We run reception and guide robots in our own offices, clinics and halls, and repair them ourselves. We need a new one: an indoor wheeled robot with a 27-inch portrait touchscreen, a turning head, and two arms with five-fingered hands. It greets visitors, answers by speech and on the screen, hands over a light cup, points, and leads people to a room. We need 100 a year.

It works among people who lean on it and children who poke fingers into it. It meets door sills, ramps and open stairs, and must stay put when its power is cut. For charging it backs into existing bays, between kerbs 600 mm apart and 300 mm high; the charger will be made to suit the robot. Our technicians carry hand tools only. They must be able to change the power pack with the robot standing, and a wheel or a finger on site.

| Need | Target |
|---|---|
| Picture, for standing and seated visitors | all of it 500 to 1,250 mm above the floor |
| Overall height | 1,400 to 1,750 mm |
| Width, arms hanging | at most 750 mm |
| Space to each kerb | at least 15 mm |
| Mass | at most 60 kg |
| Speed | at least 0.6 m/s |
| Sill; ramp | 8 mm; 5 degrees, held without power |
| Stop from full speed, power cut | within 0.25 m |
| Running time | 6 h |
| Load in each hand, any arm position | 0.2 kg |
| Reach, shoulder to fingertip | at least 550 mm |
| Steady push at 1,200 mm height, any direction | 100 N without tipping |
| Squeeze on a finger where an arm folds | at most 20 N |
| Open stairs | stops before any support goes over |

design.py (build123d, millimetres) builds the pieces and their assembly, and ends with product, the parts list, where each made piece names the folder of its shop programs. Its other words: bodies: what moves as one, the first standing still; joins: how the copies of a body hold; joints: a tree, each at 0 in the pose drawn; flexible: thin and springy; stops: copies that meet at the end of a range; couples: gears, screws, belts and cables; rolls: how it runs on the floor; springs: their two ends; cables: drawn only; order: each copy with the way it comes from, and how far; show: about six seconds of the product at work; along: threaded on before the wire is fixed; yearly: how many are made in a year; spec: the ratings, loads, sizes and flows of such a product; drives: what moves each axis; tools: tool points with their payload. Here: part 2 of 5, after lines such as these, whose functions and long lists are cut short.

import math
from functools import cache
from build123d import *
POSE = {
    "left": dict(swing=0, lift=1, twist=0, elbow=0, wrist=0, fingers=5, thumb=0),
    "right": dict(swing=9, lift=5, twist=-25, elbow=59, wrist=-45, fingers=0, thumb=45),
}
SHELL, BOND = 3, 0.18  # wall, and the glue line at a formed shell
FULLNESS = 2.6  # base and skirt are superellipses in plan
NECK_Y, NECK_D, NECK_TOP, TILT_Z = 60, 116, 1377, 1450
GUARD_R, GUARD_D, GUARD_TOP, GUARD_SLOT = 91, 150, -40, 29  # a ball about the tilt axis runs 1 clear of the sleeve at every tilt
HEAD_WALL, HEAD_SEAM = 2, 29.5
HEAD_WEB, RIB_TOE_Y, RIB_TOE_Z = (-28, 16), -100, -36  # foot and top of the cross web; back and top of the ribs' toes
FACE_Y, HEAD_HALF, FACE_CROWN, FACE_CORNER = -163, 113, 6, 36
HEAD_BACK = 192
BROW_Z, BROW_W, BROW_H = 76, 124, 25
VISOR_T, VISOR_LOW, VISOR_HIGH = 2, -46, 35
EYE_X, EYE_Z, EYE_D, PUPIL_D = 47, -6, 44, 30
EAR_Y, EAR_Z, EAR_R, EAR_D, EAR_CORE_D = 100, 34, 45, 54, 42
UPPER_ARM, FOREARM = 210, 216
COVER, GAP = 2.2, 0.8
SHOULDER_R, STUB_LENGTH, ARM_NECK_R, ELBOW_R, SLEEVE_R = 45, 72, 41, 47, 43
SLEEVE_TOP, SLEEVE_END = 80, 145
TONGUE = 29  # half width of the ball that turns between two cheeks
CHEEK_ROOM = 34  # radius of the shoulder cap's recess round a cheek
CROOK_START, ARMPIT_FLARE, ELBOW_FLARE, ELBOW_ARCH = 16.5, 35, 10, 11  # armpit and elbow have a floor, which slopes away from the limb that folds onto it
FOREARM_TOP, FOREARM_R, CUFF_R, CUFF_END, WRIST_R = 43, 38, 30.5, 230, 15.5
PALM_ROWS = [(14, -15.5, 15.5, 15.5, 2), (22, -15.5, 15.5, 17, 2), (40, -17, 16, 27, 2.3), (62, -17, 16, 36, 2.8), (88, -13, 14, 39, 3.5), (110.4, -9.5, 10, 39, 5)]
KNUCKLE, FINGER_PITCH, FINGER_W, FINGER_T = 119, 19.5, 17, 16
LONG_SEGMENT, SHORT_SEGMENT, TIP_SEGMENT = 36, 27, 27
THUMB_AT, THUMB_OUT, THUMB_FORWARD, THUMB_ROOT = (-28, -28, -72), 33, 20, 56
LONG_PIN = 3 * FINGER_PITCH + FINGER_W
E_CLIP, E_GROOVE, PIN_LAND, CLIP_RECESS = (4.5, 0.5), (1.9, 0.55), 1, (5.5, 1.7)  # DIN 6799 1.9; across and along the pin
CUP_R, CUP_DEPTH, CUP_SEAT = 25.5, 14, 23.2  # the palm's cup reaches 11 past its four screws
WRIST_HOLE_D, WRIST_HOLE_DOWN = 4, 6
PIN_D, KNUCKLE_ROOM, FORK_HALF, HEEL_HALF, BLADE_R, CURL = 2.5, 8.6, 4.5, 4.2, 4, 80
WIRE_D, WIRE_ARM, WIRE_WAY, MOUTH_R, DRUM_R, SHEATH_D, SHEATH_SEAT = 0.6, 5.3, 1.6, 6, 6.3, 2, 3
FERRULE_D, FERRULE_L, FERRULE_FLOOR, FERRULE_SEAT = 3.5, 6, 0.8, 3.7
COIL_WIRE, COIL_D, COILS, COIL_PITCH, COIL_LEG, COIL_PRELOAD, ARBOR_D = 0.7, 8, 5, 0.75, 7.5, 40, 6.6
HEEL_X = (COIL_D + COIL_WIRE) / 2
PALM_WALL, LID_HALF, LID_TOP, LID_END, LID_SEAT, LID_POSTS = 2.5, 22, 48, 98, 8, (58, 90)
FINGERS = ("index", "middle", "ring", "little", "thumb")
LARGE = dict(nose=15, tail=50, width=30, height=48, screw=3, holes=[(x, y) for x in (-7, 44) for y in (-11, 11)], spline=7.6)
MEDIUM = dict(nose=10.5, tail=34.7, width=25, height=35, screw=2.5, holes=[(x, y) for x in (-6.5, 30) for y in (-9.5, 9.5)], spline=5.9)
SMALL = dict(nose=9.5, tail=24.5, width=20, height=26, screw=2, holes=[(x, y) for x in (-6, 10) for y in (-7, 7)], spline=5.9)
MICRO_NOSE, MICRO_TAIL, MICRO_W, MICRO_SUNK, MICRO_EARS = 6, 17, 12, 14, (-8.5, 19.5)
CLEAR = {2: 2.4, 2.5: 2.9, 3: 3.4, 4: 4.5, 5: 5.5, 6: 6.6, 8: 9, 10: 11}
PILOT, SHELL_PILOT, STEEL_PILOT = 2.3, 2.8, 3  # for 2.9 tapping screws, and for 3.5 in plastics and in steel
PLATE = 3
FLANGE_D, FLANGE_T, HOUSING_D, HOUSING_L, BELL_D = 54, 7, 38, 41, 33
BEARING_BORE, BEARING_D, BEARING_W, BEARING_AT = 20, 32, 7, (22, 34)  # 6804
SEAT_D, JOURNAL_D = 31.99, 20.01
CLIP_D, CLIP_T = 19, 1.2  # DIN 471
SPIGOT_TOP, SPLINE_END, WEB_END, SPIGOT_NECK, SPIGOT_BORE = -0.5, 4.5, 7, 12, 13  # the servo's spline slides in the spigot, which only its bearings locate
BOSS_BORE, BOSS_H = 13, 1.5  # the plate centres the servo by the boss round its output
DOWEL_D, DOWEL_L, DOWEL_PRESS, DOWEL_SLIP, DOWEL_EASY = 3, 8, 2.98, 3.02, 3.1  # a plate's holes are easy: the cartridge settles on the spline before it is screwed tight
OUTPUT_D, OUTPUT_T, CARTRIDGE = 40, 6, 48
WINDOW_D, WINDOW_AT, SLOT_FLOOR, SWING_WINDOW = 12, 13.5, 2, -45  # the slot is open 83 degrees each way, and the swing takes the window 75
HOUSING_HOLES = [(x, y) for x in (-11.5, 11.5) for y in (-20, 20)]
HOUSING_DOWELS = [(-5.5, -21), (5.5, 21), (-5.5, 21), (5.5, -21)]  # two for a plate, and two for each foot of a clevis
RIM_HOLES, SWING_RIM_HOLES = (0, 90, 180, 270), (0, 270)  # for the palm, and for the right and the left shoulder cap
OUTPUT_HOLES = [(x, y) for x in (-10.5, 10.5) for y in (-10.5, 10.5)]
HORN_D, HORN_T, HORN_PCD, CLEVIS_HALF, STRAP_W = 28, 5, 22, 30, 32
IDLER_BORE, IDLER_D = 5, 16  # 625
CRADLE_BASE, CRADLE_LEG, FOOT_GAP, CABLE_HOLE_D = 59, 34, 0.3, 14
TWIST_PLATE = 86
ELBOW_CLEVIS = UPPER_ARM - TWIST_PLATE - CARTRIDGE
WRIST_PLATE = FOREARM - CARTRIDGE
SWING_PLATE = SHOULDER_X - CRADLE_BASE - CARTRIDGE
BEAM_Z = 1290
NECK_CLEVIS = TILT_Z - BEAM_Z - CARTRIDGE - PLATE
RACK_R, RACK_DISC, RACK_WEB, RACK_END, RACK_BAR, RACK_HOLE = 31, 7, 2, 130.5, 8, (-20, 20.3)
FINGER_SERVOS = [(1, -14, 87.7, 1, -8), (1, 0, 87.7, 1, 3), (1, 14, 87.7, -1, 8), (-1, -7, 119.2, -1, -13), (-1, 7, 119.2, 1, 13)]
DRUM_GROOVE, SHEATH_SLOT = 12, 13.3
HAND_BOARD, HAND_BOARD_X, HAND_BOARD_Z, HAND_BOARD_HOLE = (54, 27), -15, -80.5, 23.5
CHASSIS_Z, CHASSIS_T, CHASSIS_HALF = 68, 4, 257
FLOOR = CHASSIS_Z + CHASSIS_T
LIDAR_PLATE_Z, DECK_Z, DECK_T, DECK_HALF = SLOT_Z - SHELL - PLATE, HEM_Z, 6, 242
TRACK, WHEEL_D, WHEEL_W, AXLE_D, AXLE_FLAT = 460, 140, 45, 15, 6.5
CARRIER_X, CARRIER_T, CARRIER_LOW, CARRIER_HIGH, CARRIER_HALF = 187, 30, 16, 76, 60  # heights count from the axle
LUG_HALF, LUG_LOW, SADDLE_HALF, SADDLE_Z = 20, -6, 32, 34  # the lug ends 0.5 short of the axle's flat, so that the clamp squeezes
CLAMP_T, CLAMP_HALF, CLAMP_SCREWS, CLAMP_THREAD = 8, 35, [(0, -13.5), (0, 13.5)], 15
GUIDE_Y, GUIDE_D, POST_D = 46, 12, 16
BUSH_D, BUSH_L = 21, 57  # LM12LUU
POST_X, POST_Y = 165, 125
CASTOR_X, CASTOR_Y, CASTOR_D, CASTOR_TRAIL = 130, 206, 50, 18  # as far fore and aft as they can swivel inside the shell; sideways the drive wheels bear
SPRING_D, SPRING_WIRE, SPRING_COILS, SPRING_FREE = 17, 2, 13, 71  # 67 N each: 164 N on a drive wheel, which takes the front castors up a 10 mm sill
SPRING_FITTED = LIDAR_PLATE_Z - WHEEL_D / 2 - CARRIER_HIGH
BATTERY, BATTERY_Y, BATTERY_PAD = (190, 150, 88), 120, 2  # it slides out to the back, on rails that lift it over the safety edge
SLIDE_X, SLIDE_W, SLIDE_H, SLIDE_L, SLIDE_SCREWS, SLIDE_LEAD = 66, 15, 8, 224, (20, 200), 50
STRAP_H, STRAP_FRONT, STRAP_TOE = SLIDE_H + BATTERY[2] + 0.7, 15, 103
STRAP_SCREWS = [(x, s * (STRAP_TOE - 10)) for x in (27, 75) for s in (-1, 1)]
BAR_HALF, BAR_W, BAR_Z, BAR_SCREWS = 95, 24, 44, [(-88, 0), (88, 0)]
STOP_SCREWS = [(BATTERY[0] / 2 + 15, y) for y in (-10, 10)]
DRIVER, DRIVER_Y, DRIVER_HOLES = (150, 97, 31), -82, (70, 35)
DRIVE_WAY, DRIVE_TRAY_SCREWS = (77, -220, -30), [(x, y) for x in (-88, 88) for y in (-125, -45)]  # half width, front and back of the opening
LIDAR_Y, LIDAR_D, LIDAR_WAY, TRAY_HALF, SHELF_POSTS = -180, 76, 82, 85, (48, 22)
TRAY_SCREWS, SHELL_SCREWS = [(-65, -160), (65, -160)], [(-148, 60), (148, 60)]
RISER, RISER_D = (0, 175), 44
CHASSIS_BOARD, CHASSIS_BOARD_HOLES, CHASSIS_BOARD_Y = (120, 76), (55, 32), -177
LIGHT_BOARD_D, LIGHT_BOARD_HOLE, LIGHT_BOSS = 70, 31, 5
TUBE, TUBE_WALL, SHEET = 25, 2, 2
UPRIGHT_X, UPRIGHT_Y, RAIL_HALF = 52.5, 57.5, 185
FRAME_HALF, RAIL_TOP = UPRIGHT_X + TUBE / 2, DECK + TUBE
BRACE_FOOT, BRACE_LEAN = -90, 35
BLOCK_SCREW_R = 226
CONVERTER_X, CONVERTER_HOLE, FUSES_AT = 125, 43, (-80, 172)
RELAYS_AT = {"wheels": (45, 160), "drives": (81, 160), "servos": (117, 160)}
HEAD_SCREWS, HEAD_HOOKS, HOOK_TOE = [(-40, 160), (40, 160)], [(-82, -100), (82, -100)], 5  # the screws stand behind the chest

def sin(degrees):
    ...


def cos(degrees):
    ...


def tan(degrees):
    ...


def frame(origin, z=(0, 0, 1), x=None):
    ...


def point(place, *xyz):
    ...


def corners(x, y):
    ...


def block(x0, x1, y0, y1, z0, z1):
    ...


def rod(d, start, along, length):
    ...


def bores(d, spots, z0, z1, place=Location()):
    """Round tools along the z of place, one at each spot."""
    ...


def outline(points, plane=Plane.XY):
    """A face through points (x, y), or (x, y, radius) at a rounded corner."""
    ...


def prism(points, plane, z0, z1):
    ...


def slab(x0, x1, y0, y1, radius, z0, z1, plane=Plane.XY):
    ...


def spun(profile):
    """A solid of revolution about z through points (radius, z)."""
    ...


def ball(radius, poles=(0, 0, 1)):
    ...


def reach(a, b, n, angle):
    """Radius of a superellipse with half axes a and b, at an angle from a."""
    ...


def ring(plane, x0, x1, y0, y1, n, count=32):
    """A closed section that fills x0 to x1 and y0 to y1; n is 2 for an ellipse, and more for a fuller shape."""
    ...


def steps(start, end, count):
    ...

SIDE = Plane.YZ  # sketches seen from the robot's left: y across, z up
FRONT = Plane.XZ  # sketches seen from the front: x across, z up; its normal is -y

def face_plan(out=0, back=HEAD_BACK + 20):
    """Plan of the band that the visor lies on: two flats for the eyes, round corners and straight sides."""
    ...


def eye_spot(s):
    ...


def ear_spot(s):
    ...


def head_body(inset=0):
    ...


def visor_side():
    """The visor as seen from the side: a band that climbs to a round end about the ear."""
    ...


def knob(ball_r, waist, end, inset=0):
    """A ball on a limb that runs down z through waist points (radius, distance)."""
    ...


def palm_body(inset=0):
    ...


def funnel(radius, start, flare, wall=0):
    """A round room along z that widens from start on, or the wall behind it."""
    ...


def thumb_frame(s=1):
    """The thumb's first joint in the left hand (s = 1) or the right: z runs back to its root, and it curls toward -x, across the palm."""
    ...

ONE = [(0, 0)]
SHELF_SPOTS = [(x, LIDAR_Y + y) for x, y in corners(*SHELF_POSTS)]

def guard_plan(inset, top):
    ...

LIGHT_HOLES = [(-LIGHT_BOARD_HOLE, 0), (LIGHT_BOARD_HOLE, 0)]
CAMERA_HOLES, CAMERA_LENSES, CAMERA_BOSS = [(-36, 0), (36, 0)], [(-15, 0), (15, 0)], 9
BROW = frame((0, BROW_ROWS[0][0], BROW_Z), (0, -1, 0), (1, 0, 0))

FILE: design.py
@cache
def head_skin():
    """The whole head as one hollow shell, with its openings for lights, camera, neck and driver."""
    with BuildPart(mode=Mode.PRIVATE) as skin:
        add(head_body())
        add(head_body(HEAD_WALL), mode=Mode.SUBTRACT)
        for s in (-1, 1):
            for spot, d in ((eye_spot(s), EYE_D), (ear_spot(s), EAR_D)):
                add(bores(7, LIGHT_HOLES, -HEAD_WALL - LIGHT_BOSS, -1, spot))
                add(bores(d - 3, [(0, 0)], -HEAD_WALL - 1, 1, spot) + bores(1.7, LIGHT_HOLES, -HEAD_WALL - LIGHT_BOSS, -1.2, spot), mode=Mode.SUBTRACT)
            add(rod(HORN_D + 2, (s * 100, 0, 0), (s, 0, 0), 20), mode=Mode.SUBTRACT)  # driver's way to the tilt horn
        add(bores(7, CAMERA_HOLES, -HEAD_WALL - CAMERA_BOSS, -1, BROW))
        add(bores(13, CAMERA_LENSES, -HEAD_WALL - 1, 1, BROW) + bores(1.7, CAMERA_HOLES, -HEAD_WALL - CAMERA_BOSS, -3, BROW), mode=Mode.SUBTRACT)
        add(bores(7, [(-25, -8), (25, -8)], 90, 130), mode=Mode.SUBTRACT)  # vents in the crown
        add([block(s * (NECK_D / 2 - 4), s * (NECK_D / 2 + 5), -6, 6, GUARD_TOP - 6.8, GUARD_TOP + 3) for s in (-1, 1)])  # stops for the neck guard
        add(guard_plan(-BOND, GUARD_TOP), mode=Mode.SUBTRACT)
    return skin.part


def within_head(solid):
    return (solid & head_body(1.2)).solid()


def head_posts(d, spots, z0, z1):
    return [within_head(post) for post in bores(d, spots, z0, z1)]


def make_head_lower():
    with BuildPart() as lower:
        add(head_skin())
        add(block(-150, 150, -200, 220, -80, HEAD_SEAM), mode=Mode.INTERSECT)
        add(head_posts(11, HEAD_SCREWS, -70, HEAD_SEAM))
        # Two keepers on posts take the hooks of the upper half
        add(head_posts(7, [(x, y - HOOK_TOE - 4) for x, y in HEAD_HOOKS], -70, HEAD_SEAM))
        add([block(x - 5, x + 5, y - HOOK_TOE - 8, y - 0.2, HEAD_SEAM - 3, HEAD_SEAM) for x, y in HEAD_HOOKS])
        # The tilt cradle is screwed to a wall, which a cross web ties to the head's sides and two ribs to its floor and face
        face = -CRADLE_BASE
        add(block(-16, 16, face - 9, face, -16, 16))
        add(within_head(block(-HEAD_HALF, HEAD_HALF, face - HEAD_WALL, face, *HEAD_WEB)))
        for x in (-19, 15):
            add(prism([(face, 16), (face, -16), (face - 4, -16), (-84, -51.2), (-125, -50.3), (face - 9, 16)], SIDE, x, x + 4))
            add(within_head(block(x, x + 4, FACE_Y, RIB_TOE_Y, -60, RIB_TOE_Z)))
        add([rod(PILOT, (x, face, z), (0, -1, 0), 10) for x, z in OUTPUT_HOLES], mode=Mode.SUBTRACT)
        add(bores(7, HEAD_SCREWS, -70, HEAD_SEAM - 4) + bores(CLEAR[3], HEAD_SCREWS, 0, HEAD_SEAM), mode=Mode.SUBTRACT)
    return lower.part


def make_head_upper():
    with BuildPart() as upper:
        add(head_skin())
        add(block(-150, 150, -200, 220, HEAD_SEAM, 150), mode=Mode.INTERSECT)
        add(head_posts(9, HEAD_SCREWS + [(x, y + 2) for x, y in HEAD_HOOKS], HEAD_SEAM, 130))
        hook = [(0, 0), (0, -3.1), (2 - HOOK_TOE, -3.1), (-HOOK_TOE, -4), (-HOOK_TOE, -7), (4, -7), (4, 0)]  # slides forward under its keeper
        add([prism(hook, SIDE, -3.5, 3.5).moved(Pos(x, y, HEAD_SEAM)) for x, y in HEAD_HOOKS])
        add(bores(4, HEAD_SCREWS, HEAD_SEAM, HEAD_SEAM + 8), mode=Mode.SUBTRACT)  # for M3 inserts
    return upper.part


def make_visor():
    with BuildPart() as visor:
        add(prism(face_plan(VISOR_T), Plane.XY, -80, 140))
        add(prism(face_plan(0, HEAD_BACK + 40), Plane.XY, -80, 140), mode=Mode.SUBTRACT)
        add(visor_side(), mode=Mode.INTERSECT)
        for s in (-1, 1):
            add(bores(EYE_D, [(0, 0)], -1, 4, eye_spot(s)) + bores(EAR_D, [(0, 0)], -1, 4, ear_spot(s)), mode=Mode.SUBTRACT)
    return visor.part


def acrylic_disc(outside, inside=0):
    with BuildPart() as disc:
        with BuildSketch():
            Circle(outside / 2 - 0.05)
            if inside:
                Circle(inside / 2, mode=Mode.SUBTRACT)
        extrude(amount=VISOR_T)
    return disc.part


def make_eye_ring():
    return acrylic_disc(EYE_D, PUPIL_D)


def make_pupil():
    return acrylic_disc(PUPIL_D)


def make_ear_ring():
    return acrylic_disc(EAR_D, EAR_CORE_D)


def make_ear_disc():
    return acrylic_disc(EAR_CORE_D)


def make_brow_window():
    with BuildPart() as window:
        with BuildSketch():
            RectangleRounded(BROW_W, BROW_H, 4)
        extrude(amount=VISOR_T)
    return window.part


# ---------------------------------------------------------------- arm covers and hands
CAP_SCREW_X, CAP_SCREW_SEAT = -CRADLE_BASE - OUTPUT_T / 2, OUTPUT_D / 2 + 4
COVER_SCREW_Z, SLEEVE_BEAD, BEAD_H = -TWIST_PLATE - FLANGE_T / 2, 97, 0.95
CATCH_W = 6  # the sleeve's bead rides over a catch at each end of a cover's rim, where the rim gives
ELBOW_SCREW = 56


def make_shoulder_cap():
    """Stub and ball that swing with the shoulder; the lift servo lies inside."""
    along = lambda solid: solid.rotate(Axis.Y, 90)
    r = SHOULDER_R - 0.5

    def stub(radius, length):
        edges = [Edge.make_three_point_arc((0, 0, radius), (radius * cos(45), 0, radius * sin(45)), (radius, 0, 0))]
        points = [(radius, 0, 0), (radius, 0, -length), (0, 0, -length), (0, 0, radius)]
        return along(Solid.revolve(Face(Wire(edges + [Edge.make_line(a, b) for a, b in zip(points, points[1:])])), 360, Axis.Z).rotate(Axis.Z, 30))

    def recesses(room):
        return [prism([(-room, -60), (60, -60), (60, room), (-room, room, room)], FRONT, s * TONGUE, s * 60) for s in (-1, 1)]

    # Walls shut the stub round both cheeks; the leads leave under the cheeks
    corner = lambda s: block(-CHEEK_ROOM - COVER, -5, s * (TONGUE - COVER), s * TONGUE, -60, -STRAP_W / 2 - 1) - rod(2 * (CHEEK_ROOM - COVER), (0, 0, 0), (0, s, 0), 60)
    with BuildPart() as cap:
        add(stub(r, STUB_LENGTH))
        add(stub(r - COVER, STUB_LENGTH + 1) - recesses(CHEEK_ROOM + COVER) - [corner(-1), corner(1)], mode=Mode.SUBTRACT)
        add(along(spun([(r - 0.6, -SHOULDER_R), (r + 0.4, 1 - SHOULDER_R), (r + 0.4, -1 - SHOULDER_R)])), mode=Mode.SUBTRACT)  # the seam between stub and ball
        add(recesses(CHEEK_ROOM), mode=Mode.SUBTRACT)
        add(block(-CHEEK_ROOM - COVER - 1, 0, -CLEVIS_HALF - 0.4, CLEVIS_HALF + 0.4, -HORN_D / 2 - 0.4, HORN_D / 2 + 0.4), mode=Mode.SUBTRACT)  # it slides on over horn and idler
        # Two saddles sit on the swing shaft's flange
        add([block(-STUB_LENGTH, CAP_SCREW_X + 5.5, -6, 6, s * 19, s * (r - 1.2)) for s in (-1, 1)])
        add(rod(OUTPUT_D + 0.2, (0, 0, 0), (-1, 0, 0), 80), mode=Mode.SUBTRACT)
        add([rod(CLEAR[3], (CAP_SCREW_X, 0, 0), (0, 0, -1), 50), rod(6.4, (CAP_SCREW_X, 0, -CAP_SCREW_SEAT), (0, 0, -1), 30)], mode=Mode.SUBTRACT)
    return cap.part


def make_shoulder_cover_a():
    """Cheek and neck of the upper arm; front on the left arm, back on the right."""
    step, end, slot = SLEEVE_R - COVER - 0.2, SLEEVE_BEAD + 6, TONGUE + GAP
    waist = [(ARM_NECK_R, 0), (ARM_NECK_R, 48), (SLEEVE_R - 0.6, SLEEVE_TOP - 0.2), (step, SLEEVE_TOP - 0.2), (step, SLEEVE_BEAD - 1.2), (step - BEAD_H, SLEEVE_BEAD - 1.2), (step - BEAD_H, SLEEVE_BEAD + 1.2), (step, SLEEVE_BEAD + 1.2), (step, end - 1.5), (step - BEAD_H, end)]
    armpit = lambda wall: funnel(SHOULDER_R + GAP / 2, CROOK_START - 1, ARMPIT_FLARE, wall).moved(frame((0, 0, 0), (-1, 0, 0), (0, 0, 1)))
    floor = (armpit(COVER) & block(-60, -CROOK_START, -slot - COVER, 1, -SLEEVE_TOP, -21)) - rod(2 * (SHOULDER_R + 2), (0, 0, 0), (-1, 0, 0), 60)
    with BuildPart() as cover:
        add(knob(SHOULDER_R, waist, end))
        add(knob(SHOULDER_R, [(ARM_NECK_R, 0), (ARM_NECK_R, 48), (step, SLEEVE_TOP - 6), (step, end + 1)], end + 1, COVER) - floor, mode=Mode.SUBTRACT)
        add(block(-60, 60, -60, -0.1, -120, 60), mode=Mode.INTERSECT)
        add(block(-60, 60, -60, -CATCH_W, -end, -SLEEVE_BEAD) - rod(2 * (step - BEAD_H), (0, 0, 0), (0, 0, -1), end), mode=Mode.SUBTRACT)  # the rim between its catches
        add(block(-60, 60, -slot, 1, -24.5, 60), mode=Mode.SUBTRACT)
        add(block(-60, 60, -slot - 2, 0, -19, 60) - rod(65.6, (0, 0, 0), (0, -1, 0), 60), mode=Mode.SUBTRACT)  # blunts the cheek's rim
        add(armpit(0) & block(-60, 60, -slot, 1, -SLEEVE_TOP, 0), mode=Mode.SUBTRACT)
        add(block(-6, 6, -step + 1.2, -FLANGE_D / 2, COVER_SCREW_Z - 5, -TWIST_PLATE - 0.2))
        add([rod(CLEAR[3], (0, 0, COVER_SCREW_Z), (0, -1, 0), 50), rod(6.2, (0, -FLANGE_D / 2 - 10, COVER_SCREW_Z), (0, -1, 0), 10)], mode=Mode.SUBTRACT)
    return cover.part


def make_shoulder_cover_b():
    with BuildPart() as cover:
        add(make_shoulder_cover_a().mirror(Plane.XZ))
    return cover.part


def make_twist_sleeve():
    """Holds the shoulder covers together and hides the twist joint; its bead snaps over their four catches."""
    bore = SLEEVE_R - COVER
    with BuildPart() as sleeve:
        add(spun([(bore + 0.4, -SLEEVE_TOP), (SLEEVE_R, -SLEEVE_TOP), (SLEEVE_R, -SLEEVE_END), (bore, -SLEEVE_END), (bore, -SLEEVE_BEAD - 1.2), (bore - BEAD_H, -SLEEVE_BEAD - 0.2), (bore - BEAD_H, -SLEEVE_BEAD + 0.2), (bore, -SLEEVE_BEAD + 1.2), (bore, -SLEEVE_TOP - 1)]))
    return sleeve.part


def make_elbow_cover_a():
    """Cheek of the elbow, with half of the arch that the forearm folds into. The upper arm lies toward -z."""
    r, end, slot, leg = SLEEVE_R - 0.5, UPPER_ARM - SLEEVE_END - 1, TONGUE + GAP, CLEVIS_HALF + PLATE
    arch = lambda wall: funnel(FOREARM_R + 1, 25, ELBOW_FLARE, wall).moved(frame((0, 0, 0), (0, -cos(ELBOW_ARCH), -sin(ELBOW_ARCH)), (-1, 0, 0)))
    floor = (arch(COVER + 1) & block(-1, slot + COVER, -60, -CROOK_START, -end, -21)) - (ball(ELBOW_R - 1 + GAP, (1, 0, 0)) & block(-2, slot, -60, 0, -60, 0))
    with BuildPart() as cover:
        add(knob(ELBOW_R, [(r, 0), (r, end)], end))
        add(knob(ELBOW_R, [(r, 0), (r, end + 1)], end + 1, COVER) - floor, mode=Mode.SUBTRACT)
        add(block(0.1, 60, -60, 60, -80, 60), mode=Mode.INTERSECT)
        add(block(-1, slot, -60, 60, -24, 60), mode=Mode.SUBTRACT)
        add(block(0, slot + 2, -60, 60, -20.5, 60) - rod(71, (0, 0, 0), (1, 0, 0), 60), mode=Mode.SUBTRACT)  # blunts the cheek's rim
        add(arch(0) & block(-1, slot, -70, 0, -70, 0), mode=Mode.SUBTRACT)
        # A channel grips the clevis leg
        add(block(leg - 2, 50, -18.4, 18.4, -end, -ELBOW_SCREW + 6) & rod(2 * r - 2, (0, 0, 0), (0, 0, -1), 80))
        add(block(0, leg, -STRAP_W / 2 - 0.2, STRAP_W / 2 + 0.2, -80, -40), mode=Mode.SUBTRACT)
        add([rod(CLEAR[3], (0, 0, -ELBOW_SCREW), (1, 0, 0), 50), rod(6.2, (leg + 4, 0, -ELBOW_SCREW), (1, 0, 0), 10)], mode=Mode.SUBTRACT)
    return cover.part


def make_elbow_cover_b():
    with BuildPart() as cover:
        add(make_elbow_cover_a().mirror(Plane.YZ))
    return cover.part


FOREARM_LUGS = [(1, RACK_R, -CRADLE_BASE - RACK_DISC / 2), (-1, FLANGE_D / 2, -WRIST_PLATE - FLANGE_T / 2)]  # side, seat, height
BED_SKEW = 51  # the forearm cover lies across the printer's bed from corner to corner


def make_forearm_cover():
    """Front or back half of the forearm with the elbow's ball; each half has a lug at two opposite corners."""
    cuff = [(CUFF_R, 212), (CUFF_R - 0.8, 217), (CUFF_R - 3, 222), (CUFF_R - 6.5, 226.5)]
    outside = knob(ELBOW_R - 1, [(FOREARM_R - 0.7, 0), (FOREARM_R - 0.7, FOREARM_TOP), (FOREARM_R, FOREARM_TOP), *cuff, (WRIST_R + 3, CUFF_END)], CUFF_END)
    room = [(FOREARM_R - 0.4, 0), (FOREARM_R - 0.4, FOREARM_TOP + 9), (CUFF_R, 211.8), (CUFF_R - 0.7, 216.3), (CUFF_R - 2.7, 220.8), (CUFF_R - 5.8, 224.7), (WRIST_R + 1 + COVER, CUFF_END - 1.8), (WRIST_R + 1 + COVER, CUFF_END + 1)]
    lugs = [rod(10, (s * seat, 0, z), (s, 0, 0), 20) for s, seat, z in FOREARM_LUGS]
    with BuildPart() as cover:
        add(outside)
        add(block(-60, 60, -60, -0.1, -250, 60) + lugs, mode=Mode.INTERSECT)
        add(knob(ELBOW_R - 1, room, CUFF_END + 1, COVER) - lugs, mode=Mode.SUBTRACT)
        add([block(s * TONGUE, s * 60, -60, 60, -37.2, 60) for s in (-1, 1)], mode=Mode.SUBTRACT)
        add(rod(68, (-TONGUE, 0, 0), (1, 0, 0), 2 * TONGUE), mode=Mode.SUBTRACT)  # blunts the ball's rims
        for s, seat, z in FOREARM_LUGS:
            add([rod(10.4, (-s * 20, 0, z), (-s, 0, 0), 30), rod(CLEAR[3], (s * 20, 0, z), (s, 0, 0), 30)], mode=Mode.SUBTRACT)
            add(rod(6.2, (s * (seat + 2.4), 0, z), (s, 0, 0), 20), mode=Mode.SUBTRACT)
    with BuildPart() as laid:
        add(cover.part.rotate(Axis.Y, BED_SKEW))
        add(block(-260, 260, -60, 10, -260, 260), mode=Mode.INTERSECT)
    return laid.part


def finger_stock(z0, z1):
    return slab(-FINGER_T / 2, FINGER_T / 2, -FINGER_W / 2, FINGER_W / 2, 5.5, z0, z1)


def knuckle_fork():
    """Two round-ended cheeks about a joint at the origin, and between them on the back a bridge that stops the next segment at straight."""
    side = prism([(-FINGER_T / 2, KNUCKLE_ROOM + 1), (-FINGER_T / 2, -FINGER_T / 2, FINGER_T / 2 - 0.1), (FINGER_T / 2, -FINGER_T / 2, FINGER_T / 2 - 0.1), (FINGER_T / 2, KNUCKLE_ROOM + 1)], FRONT, -12, 12)
    room = prism([(-12, KNUCKLE_ROOM), (-12, -12), (12, -12), (12, 0), (HEEL_X, 0), (HEEL_X, KNUCKLE_ROOM)], FRONT, -FORK_HALF, FORK_HALF)
    return ((finger_stock(-10, KNUCKLE_ROOM + 1) & side) - room).solid()


def wire_mouth(depth):
    """The wire's way along z out of a knuckle at the origin; its palm side flares, so that the wire bends over a radius at every curl."""
    wall, flare = -WIRE_ARM - WIRE_D / 2, CURL / 2
    knee = KNUCKLE_ROOM + MOUTH_R * (sin(flare) - tan(flare / 2))
    lip = (wall - 2.5 * sin(flare), knee - 2.5 * cos(flare))
    return prism([lip, (wall, knee, MOUTH_R), (wall, depth), (wall + WIRE_WAY, depth), (wall + WIRE_WAY, lip[1])], FRONT, -WIRE_WAY / 2, WIRE_WAY / 2)


CRIMP_AT = 16


def segment(length, tip=False):
    """A finger segment that hangs from its blade at the origin and curls toward -x. The spring sits on the arbor, and presses the heel against the bridge."""
    with BuildPart() as piece:
        add(prism([(-BLADE_R, -KNUCKLE_ROOM - 1), (BLADE_R, -KNUCKLE_ROOM - 1), (BLADE_R, BLADE_R, BLADE_R - 0.1), (-BLADE_R, BLADE_R, BLADE_R - 0.1)], FRONT, COIL_WIRE, HEEL_HALF))
        add([block(0, HEEL_X, -HEEL_HALF, -COIL_WIRE, -KNUCKLE_ROOM, 0), rod(ARBOR_D, (0, -HEEL_HALF, 0), (0, 1, 0), 2 * HEEL_HALF)])
        add(finger_stock(-KNUCKLE_ROOM, 0) & block(HEEL_X, FINGER_T, -HEEL_HALF, HEEL_HALF, -KNUCKLE_ROOM, 0))
        if tip:
            rows = [(KNUCKLE_ROOM, 1, 3), (15, 0.98, 2.8), (20, 0.9, 2.5), (24, 0.72, 2.2), (length - 0.8, 0.46, 2), (length, 0.26, 2)]
            add(Solid.make_loft([ring(Plane.XY.offset(-d), -f * FINGER_T / 2, f * FINGER_T / 2, -f * FINGER_W / 2, f * FINGER_W / 2, n, 16) for d, f, n in rows]))
            add(rod(4, (-10, 0, -CRIMP_AT), (1, 0, 0), 8), mode=Mode.SUBTRACT)  # pocket for the wire's crimp
        else:
            add([finger_stock(KNUCKLE_ROOM - length, -KNUCKLE_ROOM), knuckle_fork().moved(Pos(0, 0, -length))])
            add([rod(PIN_D + 0.2, (0, -10, -length), (0, 1, 0), 20), wire_mouth(length / 2).moved(Pos(0, 0, -length))], mode=Mode.SUBTRACT)
        add(wire_mouth(CRIMP_AT if tip else length / 2).mirror(Plane.XY), mode=Mode.SUBTRACT)
        add(rod(PIN_D + 0.4, (0, -5, 0), (0, 1, 0), 10), mode=Mode.SUBTRACT)
    return piece.part


def knuckle_spring(curl):
    length, wire = (COILS + curl / 360) * COIL_PITCH, COIL_WIRE + 0.04
    with BuildPart() as spring:
        with BuildSketch(FRONT.offset(wire / 2)):
            Circle((COIL_D + wire) / 2)
            Circle((COIL_D - wire) / 2, mode=Mode.SUBTRACT)
        extrude(amount=-length - wire)
        add([rod(COIL_WIRE, (COIL_D / 2, 0, 0), (0, 0, 1), COIL_LEG), rod(COIL_WIRE, (COIL_D / 2, length, 0), (0, 0, -1), COIL_LEG).rotate(Axis.Y, curl)])
    return spring.part


def make_knuckle_spring():
    return knuckle_spring(0)


def make_curled_knuckle_spring():
    return knuckle_spring(POSE["right"]["thumb"])


def make_long_segment():
    return segment(LONG_SEGMENT)


def make_short_segment():
    return segment(SHORT_SEGMENT)


def make_fingertip():
    return segment(TIP_SEGMENT, tip=True)


FINGER_YS = [k * FINGER_PITCH for k in steps(-1.5, 1.5, 3)]
THUMB_WIRE, THUMB_MOUTH = (-5, -8, -40), 14.5  # where its sheath leaves the hollow of the left palm, and where it seats above the knuckle
PALM_FLOOR = KNUCKLE - PALM_ROWS[-1][0] + 3 * PALM_WALL  # the hollow's end, above the knuckles
LID = frame((LID_SEAT, 0, 0), (1, 0, 0), (0, 0, -1))
LID_HOLES = [(depth, 0) for depth in LID_POSTS]


def lid_outline(inset=0):
    return slab(inset - LID_HALF, LID_HALF - inset, inset - LID_END, -LID_TOP - inset, 10 - inset, 0, 30, SIDE)


def ferrule_seat(finger, s=1):
    """The floor that a sheath's ferrule stands on in the left hand (s = 1) or the right, with z up the sheath."""
    if finger != "thumb":
        return Pos(-s * WIRE_ARM, FINGER_YS[FINGERS.index(finger)], PALM_FLOOR - SHEATH_SEAT - KNUCKLE)
    seat = point(thumb_frame(s), -WIRE_ARM, 0, THUMB_MOUTH)
    return frame(seat, Vector(s * THUMB_WIRE[0], *THUMB_WIRE[1:]) - seat)


def palm_pins(s=1):
    """The pin of the four fingers and that of the thumb, each with its middle and its length; z runs along it, and x to the finger's back."""
    return {"Knuckle pin": (frame((0, 0, -KNUCKLE), (0, 1, 0), (s, 0, 0)), LONG_PIN), "Thumb pin": (thumb_frame(s) * frame((0, 0, 0), (0, -s, 0), (1, 0, 0)), FINGER_W)}


THUMB_BORE = (Vector(THUMB_WIRE) - ferrule_seat("thumb").position).length
CUP_SCREWS = [Rot(0, 0, angle) * frame((CUP_SEAT, 0, OUTPUT_T / 2), (1, 0, 0)) for angle in RIM_HOLES]

def make_left_palm():
    cup, thumb = OUTPUT_D / 2, thumb_frame()
    rows = [(KNUCKLE_ROOM + 0.5, 8.3, 8.8, 3.4), (18, 9.5, 10.2, 2.8), (30, 11, 12, 2.3), (42, 11, 12, 2), (50, 8.5, 9, 2), (THUMB_ROOT, 4, 4, 2)]
    with BuildPart() as palm:
        add(palm_body())
        add(spun([(0, 0), (cup + 0.15, 0), (cup + 0.15, CUP_DEPTH - 0.6), (cup + 0.7, CUP_DEPTH), (CUP_R, CUP_DEPTH), (CUP_R, -2), (WRIST_R - 0.3, -11), (WRIST_R - 0.3, -16), (0, -16)]))
        add(Solid.make_loft([ring(Plane.XY.offset(z), -a, a, -b, b, n, 16) for z, a, b, n in rows]).moved(thumb))
        add([knuckle_fork().moved(thumb), *(knuckle_fork().moved(Pos(0, y, -KNUCKLE)) for y in FINGER_YS)])
        add([palm_body(PALM_WALL) - bores(6, LID_HOLES, -30, 0, LID), rod(SPIGOT_BORE + 3, (0, 0, 1), (0, 0, -1), 20)], mode=Mode.SUBTRACT)
        add([lid_outline() - bores(8, LID_HOLES, -30, 0, LID)], mode=Mode.SUBTRACT)
        add([wire_mouth(THUMB_MOUTH + 1).moved(thumb), *(wire_mouth(PALM_FLOOR).moved(Pos(0, y, -KNUCKLE)) for y in FINGER_YS)], mode=Mode.SUBTRACT)
        for finger in FINGERS:
            add(bores(FERRULE_SEAT, ONE, 0, THUMB_BORE if finger == "thumb" else 2 * FERRULE_L, ferrule_seat(finger)), mode=Mode.SUBTRACT)
        add(bores(1.7, LID_HOLES, -7, 0, LID), mode=Mode.SUBTRACT)
        add(rod(WRIST_HOLE_D, (0, 0, FOREARM - CUFF_END - WRIST_HOLE_DOWN), (0, -1, 0), CUP_R), mode=Mode.SUBTRACT)  # the sheaths are greased through it
        half, depth = CLIP_RECESS[0] / 2, CLIP_RECESS[1]
        for middle, length in palm_pins().values():  # each pin slides in dry, and a clip lies sunk at either end
            add(bores(PIN_D + 0.2, ONE, -length / 2, length / 2, middle), mode=Mode.SUBTRACT)
            add([slab(-half, FINGER_T, -half, half, half - 0.1, s * (length / 2 - depth), s * (length / 2 + 1), Plane(middle)) for s in (-1, 1)], mode=Mode.SUBTRACT)
        for seat in CUP_SCREWS:
            add(bores(CLEAR[3], ONE, -4, 0, seat) + bores(6.2, ONE, 0, 4, seat), mode=Mode.SUBTRACT)
    return palm.part


def make_right_palm():
    with BuildPart() as palm:
        add(make_left_palm().mirror(Plane.YZ))
    return palm.part


def make_palm_lid():
    """The back of the hand; with it off, the palm is cleared of supports and the sheaths are laid in."""
    with BuildPart() as lid:
        add(palm_body())
        add(lid_outline(0.3), mode=Mode.INTERSECT)
        add([palm_body(PALM_WALL) - bores(8, LID_HOLES, 0, 20, LID)], mode=Mode.SUBTRACT)
        add(bores(CLEAR[2], LID_HOLES, 0, 2, LID) + bores(4.8, LID_HOLES, 2, 20, LID), mode=Mode.SUBTRACT)
    return lid.part


LOCATING_HOLES = [(BOSS_BORE, ONE), (DOWEL_EASY, HOUSING_DOWELS[:2])]  # reamed in one jig, they bring a servo in line with its cartridge
WRIST = Pos(0, 0, -WRIST_PLATE) * Rot(180, 0, 0) * Rot(0, 0, -90)  # the wrist's cartridge in the forearm, with the servo's tail to the back


def make_servo_rack():
    # The forearm's backbone
    top, shelf = -CRADLE_BASE - RACK_DISC, -WRIST_PLATE + PLATE
    with BuildPart() as rack:
        add([rod(2 * RACK_R, (0, 0, top), (0, 0, 1), RACK_DISC), rod(FLANGE_D + 3, (0, 0, shelf), (0, 0, -1), PLATE) & block(0.3 - FLANGE_D / 2, FLANGE_D / 2 - 0.3, -40, 40, shelf - PLATE, shelf)])
        add(block(-RACK_WEB, RACK_WEB, -22, 22, top, -RACK_END))
        for s in (-1, 1):
            add(block(-15, 15, s * 21, s * 24, top, -RACK_END))
            add([block(t * 10.4, t * 15, s * 17, s * 24, shelf, 4 - RACK_END) for t in (-1, 1)])
            add(rod(6, (-8, s * HAND_BOARD_HOLE, HAND_BOARD_Z), (-1, 0, 0), -HAND_BOARD_X - 8))
            add(rod(1.7, (-8.5, s * HAND_BOARD_HOLE, HAND_BOARD_Z), (-1, 0, 0), 10), mode=Mode.SUBTRACT)
            add([block(-15, -13.5, s * 20, s * 25, HAND_BOARD_Z + t * 3.2, HAND_BOARD_Z + t * 14) for t in (-1, 1)], mode=Mode.SUBTRACT)  # room for the plugs' pins
            add(block(-3, 3, s * 14.5, s * 20.5, -103, -124), mode=Mode.SUBTRACT)  # ways for the leads
            add(rod(PILOT, (s * RACK_R, 0, top + RACK_DISC / 2), (-s, 0, 0), 10), mode=Mode.SUBTRACT)
        add([block(s * 10.4, s * 18, -24, 24, -RACK_END, -RACK_END - RACK_BAR) for s in (-1, 1)])  # two bars seat the sheaths
        for side, y, depth, _, seat in FINGER_SERVOS:
            add(block(-3, 3, y - MICRO_W / 2 - 0.2, y + MICRO_W / 2 + 0.2, -depth - MICRO_NOSE - 0.2, -depth + MICRO_TAIL + 0.2), mode=Mode.SUBTRACT)
            add([rod(1.7, (-3, y, ear - depth), (1, 0, 0), 6) for ear in MICRO_EARS], mode=Mode.SUBTRACT)
            add(rod(2 * DRUM_R + 3, (side * 9, y, -depth), (side, 0, 0), 10), mode=Mode.SUBTRACT)  # room for the drum
            anchor, end = [(side * (RACK_WEB + DRUM_GROOVE), seat)], -RACK_END - RACK_BAR
            add(bores(2 * WIRE_D, anchor, end, -RACK_END) + bores(FERRULE_SEAT, anchor, end, end + SHEATH_SEAT), mode=Mode.SUBTRACT)
        add(bores(PILOT, OUTPUT_HOLES, top, top + RACK_DISC) + bores(13, [RACK_HOLE], top, top + RACK_DISC), mode=Mode.SUBTRACT)
        add(bores(6.5, HOUSING_HOLES, -WRIST_PLATE - top, -WRIST_PLATE + CRADLE_BASE, WRIST), mode=Mode.SUBTRACT)
        for d, spots in ((CLEAR[3], HOUSING_HOLES), (CLEAR[2], SMALL["holes"]), *LOCATING_HOLES):
            add(bores(d, spots, -PLATE, 0, WRIST), mode=Mode.SUBTRACT)
        add([slab(s * SHEATH_SLOT - 2, s * SHEATH_SLOT + 2, -8, 8, 1.9, shelf - PLATE, shelf) for s in (-1, 1)], mode=Mode.SUBTRACT)
    return rack.part


# ---------------------------------------------------------------- joint hardware
HORN_HOLES, HORN_DOWELS = ([(HORN_PCD / 2 * cos(a), HORN_PCD / 2 * sin(a)) for a in angles] for angles in ((0, 120, 240), (60, 300)))
HOUSING_OUTSIDE = [(FLANGE_D / 2 - 0.5, 0), (FLANGE_D / 2, 0.5), (FLANGE_D / 2, FLANGE_T - 0.5), (FLANGE_D / 2 - 0.5, FLANGE_T), (HOUSING_D / 2, FLANGE_T), (HOUSING_D / 2, HOUSING_L - 0.5), (HOUSING_D / 2 - 0.5, HOUSING_L)]
HOUSING_INSIDE = [
    (SEAT_D / 2 + 0.5, HOUSING_L), (SEAT_D / 2, HOUSING_L - 0.5), (SEAT_D / 2, BEARING_AT[1]), (14, BEARING_AT[1]),
    (14, BEARING_AT[0] + BEARING_W), (SEAT_D / 2, BEARING_AT[0] + BEARING_W), (SEAT_D / 2, BEARING_AT[0]), (BELL_D / 2, BEARING_AT[0] - 1), (BELL_D / 2, 0.5), (BELL_D / 2 + 0.5, 0),
]
SPIGOT_OUTSIDE = [
    (SPIGOT_NECK / 2 - 0.5, SPIGOT_TOP), (SPIGOT_NECK / 2, SPIGOT_TOP + 0.5), (SPIGOT_NECK / 2, 3.4), (9.4, 3.4), (9.9, 3.9), (9.9, BEARING_AT[0]), (JOURNAL_D / 2, BEARING_AT[0] + 0.5),
    (JOURNAL_D / 2, HOUSING_L), (11.5, HOUSING_L), (11.5, CARTRIDGE - OUTPUT_T), (OUTPUT_D / 2 - 0.5, CARTRIDGE - OUTPUT_T), (OUTPUT_D / 2, CARTRIDGE - OUTPUT_T + 0.5), (OUTPUT_D / 2, CARTRIDGE - 0.5), (OUTPUT_D / 2 - 0.5, CARTRIDGE),
]
CLIP_GROOVE = (BEARING_AT[0] - CLIP_T - 0.1, BEARING_AT[0])


def spline(d):
    """A servo's 25-tooth output spline."""
    return [((d / 2 - 0.25 * (k % 2)) * cos(k * 7.2), (d / 2 - 0.25 * (k % 2)) * sin(k * 7.2)) for k in range(50)]


def housing(screw_hole, dowels):
    with BuildPart() as barrel:
        with BuildSketch(Plane.XZ):
            Polygon(*HOUSING_OUTSIDE, *HOUSING_INSIDE, align=None)
        revolve(axis=Axis.Z)
        add(bores(screw_hole, HOUSING_HOLES, 0, FLANGE_T) + bores(DOWEL_PRESS, dowels, 0, FLANGE_T), mode=Mode.SUBTRACT)
        add(block(-25, -SLOT_FLOOR, -25, 25, WINDOW_AT - WINDOW_D / 2, WINDOW_AT + WINDOW_D / 2), mode=Mode.SUBTRACT)  # the cable swings in this slot
    return barrel.part


def make_bearing_housing():
    with BuildPart() as barrel:
        add(housing(3, HOUSING_DOWELS))
        add([rod(3, (0, s * 16, FLANGE_T / 2), (0, s, 0), 12) for s in (-1, 1)], mode=Mode.SUBTRACT)  # for the covers
    return barrel.part


def make_beam_housing():
    """For the shoulders and the neck: it is screwed to the beam from outside the chest."""
    return housing(CLEAR[3], HOUSING_DOWELS[:2])


SPLINE_LEAD = 0.3


def spigot(servo, window, rim_holes):
    mouth = servo["spline"] / 2 + SPLINE_LEAD
    with BuildPart() as shaft:
        with BuildSketch(Plane.XZ):
            Polygon((mouth - 1, SPIGOT_TOP + 1), (mouth, SPIGOT_TOP), *SPIGOT_OUTSIDE, (SPIGOT_BORE / 2, CARTRIDGE), (SPIGOT_BORE / 2, WEB_END), (mouth - 1, WEB_END), align=None)
            with Locations((CLIP_D / 2, CLIP_GROOVE[0])):
                Rectangle(2, CLIP_GROOVE[1] - CLIP_GROOVE[0], align=Align.MIN, mode=Mode.SUBTRACT)
        revolve(axis=Axis.Z)
        add(prism(spline(servo["spline"]), Plane.XY, SPIGOT_TOP, WEB_END), mode=Mode.SUBTRACT)
        add(bores(3, OUTPUT_HOLES, CARTRIDGE - OUTPUT_T, CARTRIDGE), mode=Mode.SUBTRACT)
        add([rod(3, (6 * cos(a), 6 * sin(a), CARTRIDGE - OUTPUT_T / 2), (cos(a), sin(a), 0), 15) for a in rim_holes], mode=Mode.SUBTRACT)
        add([rod(WINDOW_D, (-15, 0, WINDOW_AT), (1, 0, 0), 30).rotate(Axis.Z, window)], mode=Mode.SUBTRACT)
    return shaft.part


def make_swing_shaft():
    return spigot(LARGE, SWING_WINDOW, SWING_RIM_HOLES)


def make_spigot():
    return spigot(MEDIUM, 0, RIM_HOLES)


IDLER_PROFILE = [(HORN_D / 2 - 0.3, 0), (HORN_D / 2, 0.3), (HORN_D / 2, HORN_T - 0.3), (HORN_D / 2 - 0.3, HORN_T), (IDLER_D / 2 + 0.295, HORN_T), (IDLER_D / 2 - 0.005, HORN_T - 0.3), (IDLER_D / 2 - 0.005, 0)]


def make_idler_cup():
    with BuildPart() as cup:
        with BuildSketch(Plane.XZ):
            Polygon(*IDLER_PROFILE, align=None)
        revolve(axis=Axis.Z)
        add(bores(3, HORN_HOLES, 0, HORN_T), mode=Mode.SUBTRACT)
    return cup.part


def channel(base, start, half, thickness, width):
    """A U of sheet whose base's outside lies at x = base, with legs back to x = start, half apart from z = 0 inside."""
    r, out = thickness, half + thickness
    return prism([(start, out), (base, out, 2 * r), (base, -out, 2 * r), (start, -out), (start, -half), (base - r, -half, r), (base - r, half, r), (start, half)], FRONT, -width / 2, width / 2)


def through_base(d, spots, base):
    """Tools through the base of a channel, at spots (y, z)."""
    return [rod(d, (base - PLATE, y, z), (1, 0, 0), PLATE) for y, z in spots]


def make_servo_cradle():
    with BuildPart() as cradle:
        add(channel(CRADLE_BASE, CRADLE_BASE - CRADLE_LEG, LARGE["height"] / 2, PLATE, STRAP_W))
        add(slab(CRADLE_BASE - CRADLE_LEG, 80, -STRAP_W / 2, STRAP_W / 2, 5, -40, 40), mode=Mode.INTERSECT)
        add(through_base(CLEAR[3], OUTPUT_HOLES, CRADLE_BASE) + through_base(CABLE_HOLE_D, ONE, CRADLE_BASE), mode=Mode.SUBTRACT)
        add(bores(CLEAR[3], LARGE["holes"][2:], -40, 40), mode=Mode.SUBTRACT)
    return cradle.part


def cheek(length, holes):
    """One half of a clevis: a leg from the hinge's axis, and a foot that stops short of the middle, so that it comes off its dowels by itself."""
    with BuildPart() as half:
        add(channel(length, -STRAP_W, CLEVIS_HALF, PLATE, STRAP_W) & block(-STRAP_W, length, -20, 20, FOOT_GAP, 40))
        add([block(-STRAP_W, 0, -20, 20, 0, 40) - rod(STRAP_W, (0, 0, 0), (0, 0, 1), 40)], mode=Mode.SUBTRACT)
        add(bores(CLEAR[3], HORN_HOLES, 0, 40) + bores(DOWEL_SLIP, HORN_DOWELS, 0, 40) + bores(12, ONE, 0, 40), mode=Mode.SUBTRACT)
        for d, spots in holes:
            add(through_base(d, spots, length), mode=Mode.SUBTRACT)
    return half.part


def make_shoulder_cheek_a():
    """The two feet carry the twist servo and the twist cartridge."""
    with BuildPart() as half:
        add(cheek(TWIST_PLATE, [(CLEAR[3], HOUSING_HOLES), (DOWEL_EASY, HOUSING_DOWELS), (BOSS_BORE, ONE)]))
        add(prism([(10, FOOT_GAP), (34.5, FOOT_GAP), (34.5, 14.5, 4), (10, 14.5)], SIDE, TWIST_PLATE - PLATE, TWIST_PLATE))
        add(through_base(CLEAR[2.5], MEDIUM["holes"], TWIST_PLATE), mode=Mode.SUBTRACT)
    return half.part


def make_shoulder_cheek_b():
    with BuildPart() as half:
        add(make_shoulder_cheek_a().mirror(Plane.XY))
    return half.part


def make_elbow_cheek():
    with BuildPart() as half:
        add(cheek(ELBOW_CLEVIS, [(CLEAR[3], OUTPUT_HOLES), (CABLE_HOLE_D, ONE)]))
        add(bores(3, [(ELBOW_SCREW, 0)], 0, 40), mode=Mode.SUBTRACT)
    return half.part


def make_neck_cheek():
    return cheek(NECK_CLEVIS, [(CLEAR[3], OUTPUT_HOLES), (CABLE_HOLE_D, ONE)])


PIN_CHAMFER = 0.2


def grooved_pin(length):
    with BuildPart() as pin:
        Cylinder(PIN_D / 2, length)
        chamfer(pin.edges().filter_by(GeomType.CIRCLE), PIN_CHAMFER)
        with BuildSketch(Plane.XZ):
            with Locations([(E_GROOVE[0] / 2, s * (length / 2 - PIN_LAND - E_GROOVE[1] / 2)) for s in (-1, 1)]):
                Rectangle(PIN_D, E_GROOVE[1], align=(Align.MIN, Align.CENTER))
        revolve(axis=Axis.Z, mode=Mode.SUBTRACT)
    return pin.part


def make_knuckle_pin():
    return grooved_pin(LONG_PIN)


def make_thumb_pin():
    return grooved_pin(FINGER_W)


# ---------------------------------------------------------------- chassis
def plate_outline(half):
    """Eight arcs that follow the shell's rounded square."""
    diagonal = reach(half, half, FULLNESS, 45) - 1
    corner = 0.66 * half
    centre = (diagonal - corner) * cos(45)
    side = ((half - centre) ** 2 + centre**2 - corner**2) / (2 * (half - centre - corner))
    turn = math.degrees(math.atan2(centre, centre - half + side))
    a = Vector(centre + corner * cos(turn), centre + corner * sin(turn), 0)
    quarter = [Edge.make_three_point_arc((a.X, -a.Y, 0), (half, 0, 0), a), Edge.make_three_point_arc(a, (diagonal * cos(45), diagonal * sin(45), 0), (a.Y, a.X, 0))]
    return Face(Wire([e.rotate(Axis.Z, 90 * k) for k in range(4) for e in quarter]))


def cut_circles(holes):
    for d, spots in holes:
        with Locations(*spots):
            Circle(d / 2, mode=Mode.SUBTRACT)


def about(centre, spots):
    return [(centre[0] + x, centre[1] + y) for x, y in spots]


def on_battery(spots):
    """From along and across the battery to the chassis."""
    return [(-across, BATTERY_Y + along) for along, across in spots]


SLIDE_FRONT = BATTERY_Y - BATTERY[0] / 2
SLIDE_SPOTS = [(s * SLIDE_X, SLIDE_FRONT + y) for s in (-1, 1) for y in SLIDE_SCREWS]


def make_chassis_plate():
    """Drive tray, lidar and wheels come out downward through its openings."""
    inner, outer = CARRIER_X - CARRIER_T / 2 - 4, CHASSIS_HALF + 20
    well = [(inner - 24, -7, 4), (inner, -7, 3), (inner, -LUG_HALF - 7, 3), (TRACK / 2 - 27, -LUG_HALF - 7, 3), (TRACK / 2 - 27, -75, 5), (outer, -75, 5)]
    well += [(x, -y, r) for x, y, r in reversed(well)]
    half, front, back = DRIVE_WAY
    with BuildPart() as plate:
        with BuildSketch(Plane.XY.offset(CHASSIS_Z)):
            add(plate_outline(CHASSIS_HALF))
            add([outline(well), outline(well).rotate(Axis.Z, 180)], mode=Mode.SUBTRACT)
            with Locations((0, BATTERY_Y)):
                RectangleRounded(2 * SLIDE_X - SLIDE_W, BATTERY[0], 15, mode=Mode.SUBTRACT)
            with Locations((0, (front + back) / 2)):
                RectangleRounded(2 * half, back - front, 3, mode=Mode.SUBTRACT)
            cut_circles([
                (CLEAR[8], corners(POST_X, POST_Y)), (CLEAR[6], corners(CARRIER_X, GUIDE_Y)), (CLEAR[10], corners(CASTOR_X, CASTOR_Y)),
                (CLEAR[3], SLIDE_SPOTS), (4, on_battery(STRAP_SCREWS + [(-x, y) for x, y in STOP_SCREWS]) + DRIVE_TRAY_SCREWS),
            ])
        extrude(amount=CHASSIS_T)
    return plate.part


def make_battery_rail():
    """Its rear end is a ramp that leads the battery in."""
    with BuildPart() as rail:
        add(prism([(0, 0), (SLIDE_L, 0), (SLIDE_L - SLIDE_H * tan(SLIDE_LEAD), SLIDE_H), (0, SLIDE_H)], SIDE, -SLIDE_W / 2, SLIDE_W / 2))
        add(bores(PILOT, [(0, y) for y in SLIDE_SCREWS], 0, SLIDE_H), mode=Mode.SUBTRACT)
    return rail.part


def make_battery_bar():
    """Screwed to the strap's tabs, its pad presses the battery against the stop."""
    with BuildPart() as bar:
        with BuildSketch():
            RectangleRounded(2 * BAR_HALF, BAR_W, 4)
            cut_circles([(CLEAR[3], BAR_SCREWS)])
        extrude(amount=PLATE)
    return bar.part


def make_drive_tray():
    """Carries the wheel driver, whose heat it spreads, and the chassis board."""
    half, front, back = DRIVE_WAY
    side = [(half + 5, front - 3, 5), (half + 5, -140, 3), (half + 20, -140, 5), (half + 20, back + 6, 5)]
    with BuildPart() as tray:
        with BuildSketch():
            add(outline(side + [(-x, y, r) for x, y, r in reversed(side)]))
            cut_circles([(CLEAR[4], DRIVE_TRAY_SCREWS), (4, about((0, DRIVER_Y), corners(*DRIVER_HOLES))), (3, about((0, CHASSIS_BOARD_Y), corners(*CHASSIS_BOARD_HOLES)))])
        extrude(amount=DECK_T)
    return tray.part


def make_lidar_plate():
    with BuildPart() as plate:
        with BuildSketch(Plane.XY.offset(LIDAR_PLATE_Z)):
            add(plate_outline(DECK_HALF))
            cut_circles([(CLEAR[8], corners(POST_X, POST_Y)), (CLEAR[6], corners(CARRIER_X, GUIDE_Y)), (LIDAR_WAY, [(0, LIDAR_Y)]), (RISER_D, [RISER]), (3, TRAY_SCREWS + SHELL_SCREWS + SHELF_SPOTS)])
            cut_circles([(90, [(-88, 172), (88, 172)]), (56, [(-118, -175), (118, -175)])])
            RectangleRounded(270, 220, 30, mode=Mode.SUBTRACT)
        extrude(amount=PLATE)
    return plate.part


BLOCK_SCREWS = corners(BLOCK_SCREW_R * cos(45), BLOCK_SCREW_R * sin(45))
CONVERTER_HOLES, FUSE_HOLES, RELAY_HOLE = [(0, -CONVERTER_HOLE), (0, CONVERTER_HOLE)], [(-42, 0), (42, 0)], [(0, 22)]


def make_deck():
    with BuildPart() as deck:
        with BuildSketch(Plane.XY.offset(DECK_Z)):
            add(plate_outline(DECK_HALF))
            tapped = BLOCK_SCREWS + about(FUSES_AT, FUSE_HOLES) + [spot for at in RELAYS_AT.values() for spot in about(at, RELAY_HOLE)] + [spot for s in (-1, 1) for spot in about((s * CONVERTER_X, 0), CONVERTER_HOLES)]
            cut_circles([(CLEAR[8], corners(POST_X, POST_Y)), (RISER_D, [RISER]), (4, tapped)])
            RectangleRounded(70, 200, 20, mode=Mode.SUBTRACT)  # air for the host comes in through the lidar slot
            with Locations((0, -183)):
                SlotOverall(220, 72, mode=Mode.SUBTRACT)
            with Locations((-197, 0), (197, 0)):
                SlotOverall(180, 50, rotation=90, mode=Mode.SUBTRACT)
            cut_circles([(50, corners(CONVERTER_X - 15, 80))])
        extrude(amount=DECK_T)
    return deck.part


POST_L = LIDAR_PLATE_Z - FLOOR
POST_THREAD, THREAD_SPARE = 20, 5


def blind_thread(d, z, inward, length):
    """A tapped hole along z, with its core hole and the drill's point."""
    core, depth = (d - {6: 1, 8: 1.25}[d]) / 2, length + THREAD_SPARE
    return spun([(0, z), (d / 2, z), (d / 2, z + inward * length), (core, z + inward * length), (core, z + inward * depth), (0, z + inward * (depth + core * tan(31)))])


def post_profile(d):
    return [(d / 2 - 0.5, 0), (d / 2, 0.5), (d / 2, POST_L - 0.5), (d / 2 - 0.5, POST_L)]


def post(d, thread):
    with BuildPart() as piece:
        with BuildSketch(Plane.XZ):
            Polygon((0, 0), *post_profile(d), (0, POST_L), align=None)
        revolve(axis=Axis.Z)
        add([blind_thread(thread, 0, 1, POST_THREAD), blind_thread(thread, POST_L, -1, POST_THREAD)], mode=Mode.SUBTRACT)
    return piece.part


def make_chassis_post():
    return post(POST_D, 8)


def make_guide_post():
    """Cut from hardened and ground h6 shafting, whose soft core takes the threads."""
    return post(GUIDE_D, 6)


SPACER_L, SPACER_WALL = DECK_Z - LIDAR_PLATE_Z - PLATE, 3


def make_deck_spacer():
    with BuildPart() as spacer:
        with BuildSketch():
            Circle(POST_D / 2)
            Circle(POST_D / 2 - SPACER_WALL, mode=Mode.SUBTRACT)
        extrude(amount=SPACER_L)
    return spacer.part


CARRIER_SIDE = [
    (AXLE_D / 2, AXLE_D / 2, AXLE_D / 2 - 0.5), (AXLE_D / 2, LUG_LOW, 1), (LUG_HALF, LUG_LOW, 1), (LUG_HALF, CARRIER_LOW, 7), (CARRIER_HALF, CARRIER_LOW, 2),
    (CARRIER_HALF, CARRIER_HIGH, 3), (SADDLE_HALF, CARRIER_HIGH, 3), (SADDLE_HALF, SADDLE_Z, 10),
]
CARRIER_SHAPE = CARRIER_SIDE + [(-y, z, r) for y, z, r in reversed(CARRIER_SIDE)]
GUIDES, BUSH_SEAT, GUIDE_WAY = [(0, -GUIDE_Y), (0, GUIDE_Y)], BUSH_D + 0.03, GUIDE_D + 1


def make_wheel_carrier():
    """The axle lies in a slot that is open below; a ball bushing is bonded into each tower, up to the shoulder that its spring stands on."""
    with BuildPart() as carrier:
        with BuildSketch(SIDE.offset(-CARRIER_T / 2)):
            add(outline(CARRIER_SHAPE))
        extrude(amount=CARRIER_T)
        add(bores(BUSH_SEAT, GUIDES, CARRIER_LOW, CARRIER_LOW + BUSH_L) + bores(GUIDE_WAY, GUIDES, CARRIER_LOW, CARRIER_HIGH), mode=Mode.SUBTRACT)
        add([blind_thread(6, LUG_LOW, 1, CLAMP_THREAD).moved(Pos(x, y, 0)) for x, y in CLAMP_SCREWS], mode=Mode.SUBTRACT)
    return carrier.part


def make_axle_clamp():
    """Bears on the axle's flat; its ears end the wheel's way up."""
    side = [(7, CLAMP_HALF, 4), (CARRIER_T / 2 - 2, LUG_HALF, 10)]
    side += [(x, -y, r) for x, y, r in reversed(side)]
    with BuildPart() as clamp:
        with BuildSketch():
            add(outline(side + [(-x, -y, r) for x, y, r in side]))
            cut_circles([(CLEAR[6], CLAMP_SCREWS)])
        extrude(amount=CLAMP_T)
    return clamp.part


def make_wheel_spring():
    with BuildPart() as spring:
        with BuildSketch():
            Circle(SPRING_D / 2)
            Circle(SPRING_D / 2 - SPRING_WIRE, mode=Mode.SUBTRACT)
        extrude(amount=SPRING_FITTED)
    return spring.part


def make_battery_strap():
    """A tunnel over the battery's rear half, with a tab at each side for the bar."""
    half, top, t, end = BATTERY[1] / 2 + 0.5, STRAP_H, SHEET, BATTERY[0] / 2 + BATTERY_PAD
    side = [(STRAP_TOE, 0), (STRAP_TOE, t), (half + t, t, t), (half + t, top + t, 2 * t)], [(half, top, t), (half, 0, 2 * t)]
    flip = lambda points: [(-p[0], *p[1:]) for p in reversed(points)]
    wall = end - 3 * t
    tab = [(wall, half), (end, half, 2 * t), (end, BAR_HALF), (end - t, BAR_HALF), (end - t, half + t, t), (wall, half + t)]
    with BuildPart() as strap:
        add(prism(side[0] + flip(side[0]) + flip(side[1]) + side[1], SIDE, STRAP_FRONT, wall))
        add([prism([(x, s * y, *r) for x, y, *r in tab], Plane.XY, BAR_Z - BAR_W / 2, BAR_Z + BAR_W / 2) for s in (-1, 1)])
        add(bores(CLEAR[4], STRAP_SCREWS, 0, t) + [rod(3, (end, y, BAR_Z), (-1, 0, 0), t) for y, _ in BAR_SCREWS], mode=Mode.SUBTRACT)
    return strap.part


def make_battery_stop():
    with BuildPart() as stop:
        face, t = BATTERY[0] / 2 + 0.3, SHEET
        add(prism([(face, 25), (face, 0, 2 * t), (face + 24, 0), (face + 24, t), (face + t, t, t), (face + t, 25)], FRONT, -19, 19))
        add(bores(CLEAR[4], STOP_SCREWS, 0, t), mode=Mode.SUBTRACT)
    return stop.part


DOCK_PROFILE = [(2.4, -12), (3, -11.4), (3, -3), (2.3, -3), (2.3, -1), (3.2, -1), (3.2, 0), (12.5, 0), (12.5, 2), (11.5, 3)]


def make_dock_contact():
    with BuildPart() as contact:
        with BuildSketch(Plane.XZ):
            Polygon((0, DOCK_PROFILE[0][1]), *DOCK_PROFILE, (0, DOCK_PROFILE[-1][1]), align=None)
        revolve(axis=Axis.Z)
    return contact.part


# ---------------------------------------------------------------- torso frame
UPRIGHT_L, LONG_RAIL_L = BEAM_Z - PLATE - RAIL_TOP, 2 * POST_Y - TUBE
STRUT_L, BOLT_WAY = SWING_PLATE - PLATE - FRAME_HALF, 14
BRACE_L = (UPRIGHT_Y - TUBE / 2 - BRACE_FOOT) / sin(BRACE_LEAN)


def square_tube(z0, z1):
    with BuildPart() as tube:
        with BuildSketch(Plane.XY.offset(z0)):
            RectangleRounded(TUBE, TUBE, 3)
            RectangleRounded(TUBE - 2 * TUBE_WALL, TUBE - 2 * TUBE_WALL, 1, mode=Mode.SUBTRACT)
        extrude(amount=z1 - z0)
    return tube.part


def vented(length):
    """A tube that is welded shut at both ends has a vent."""
    with BuildPart() as tube:
        add(square_tube(0, length))
        add(rod(3.5, (0, 0, length / 2), (1, 0, 0), TUBE), mode=Mode.SUBTRACT)
    return tube.part
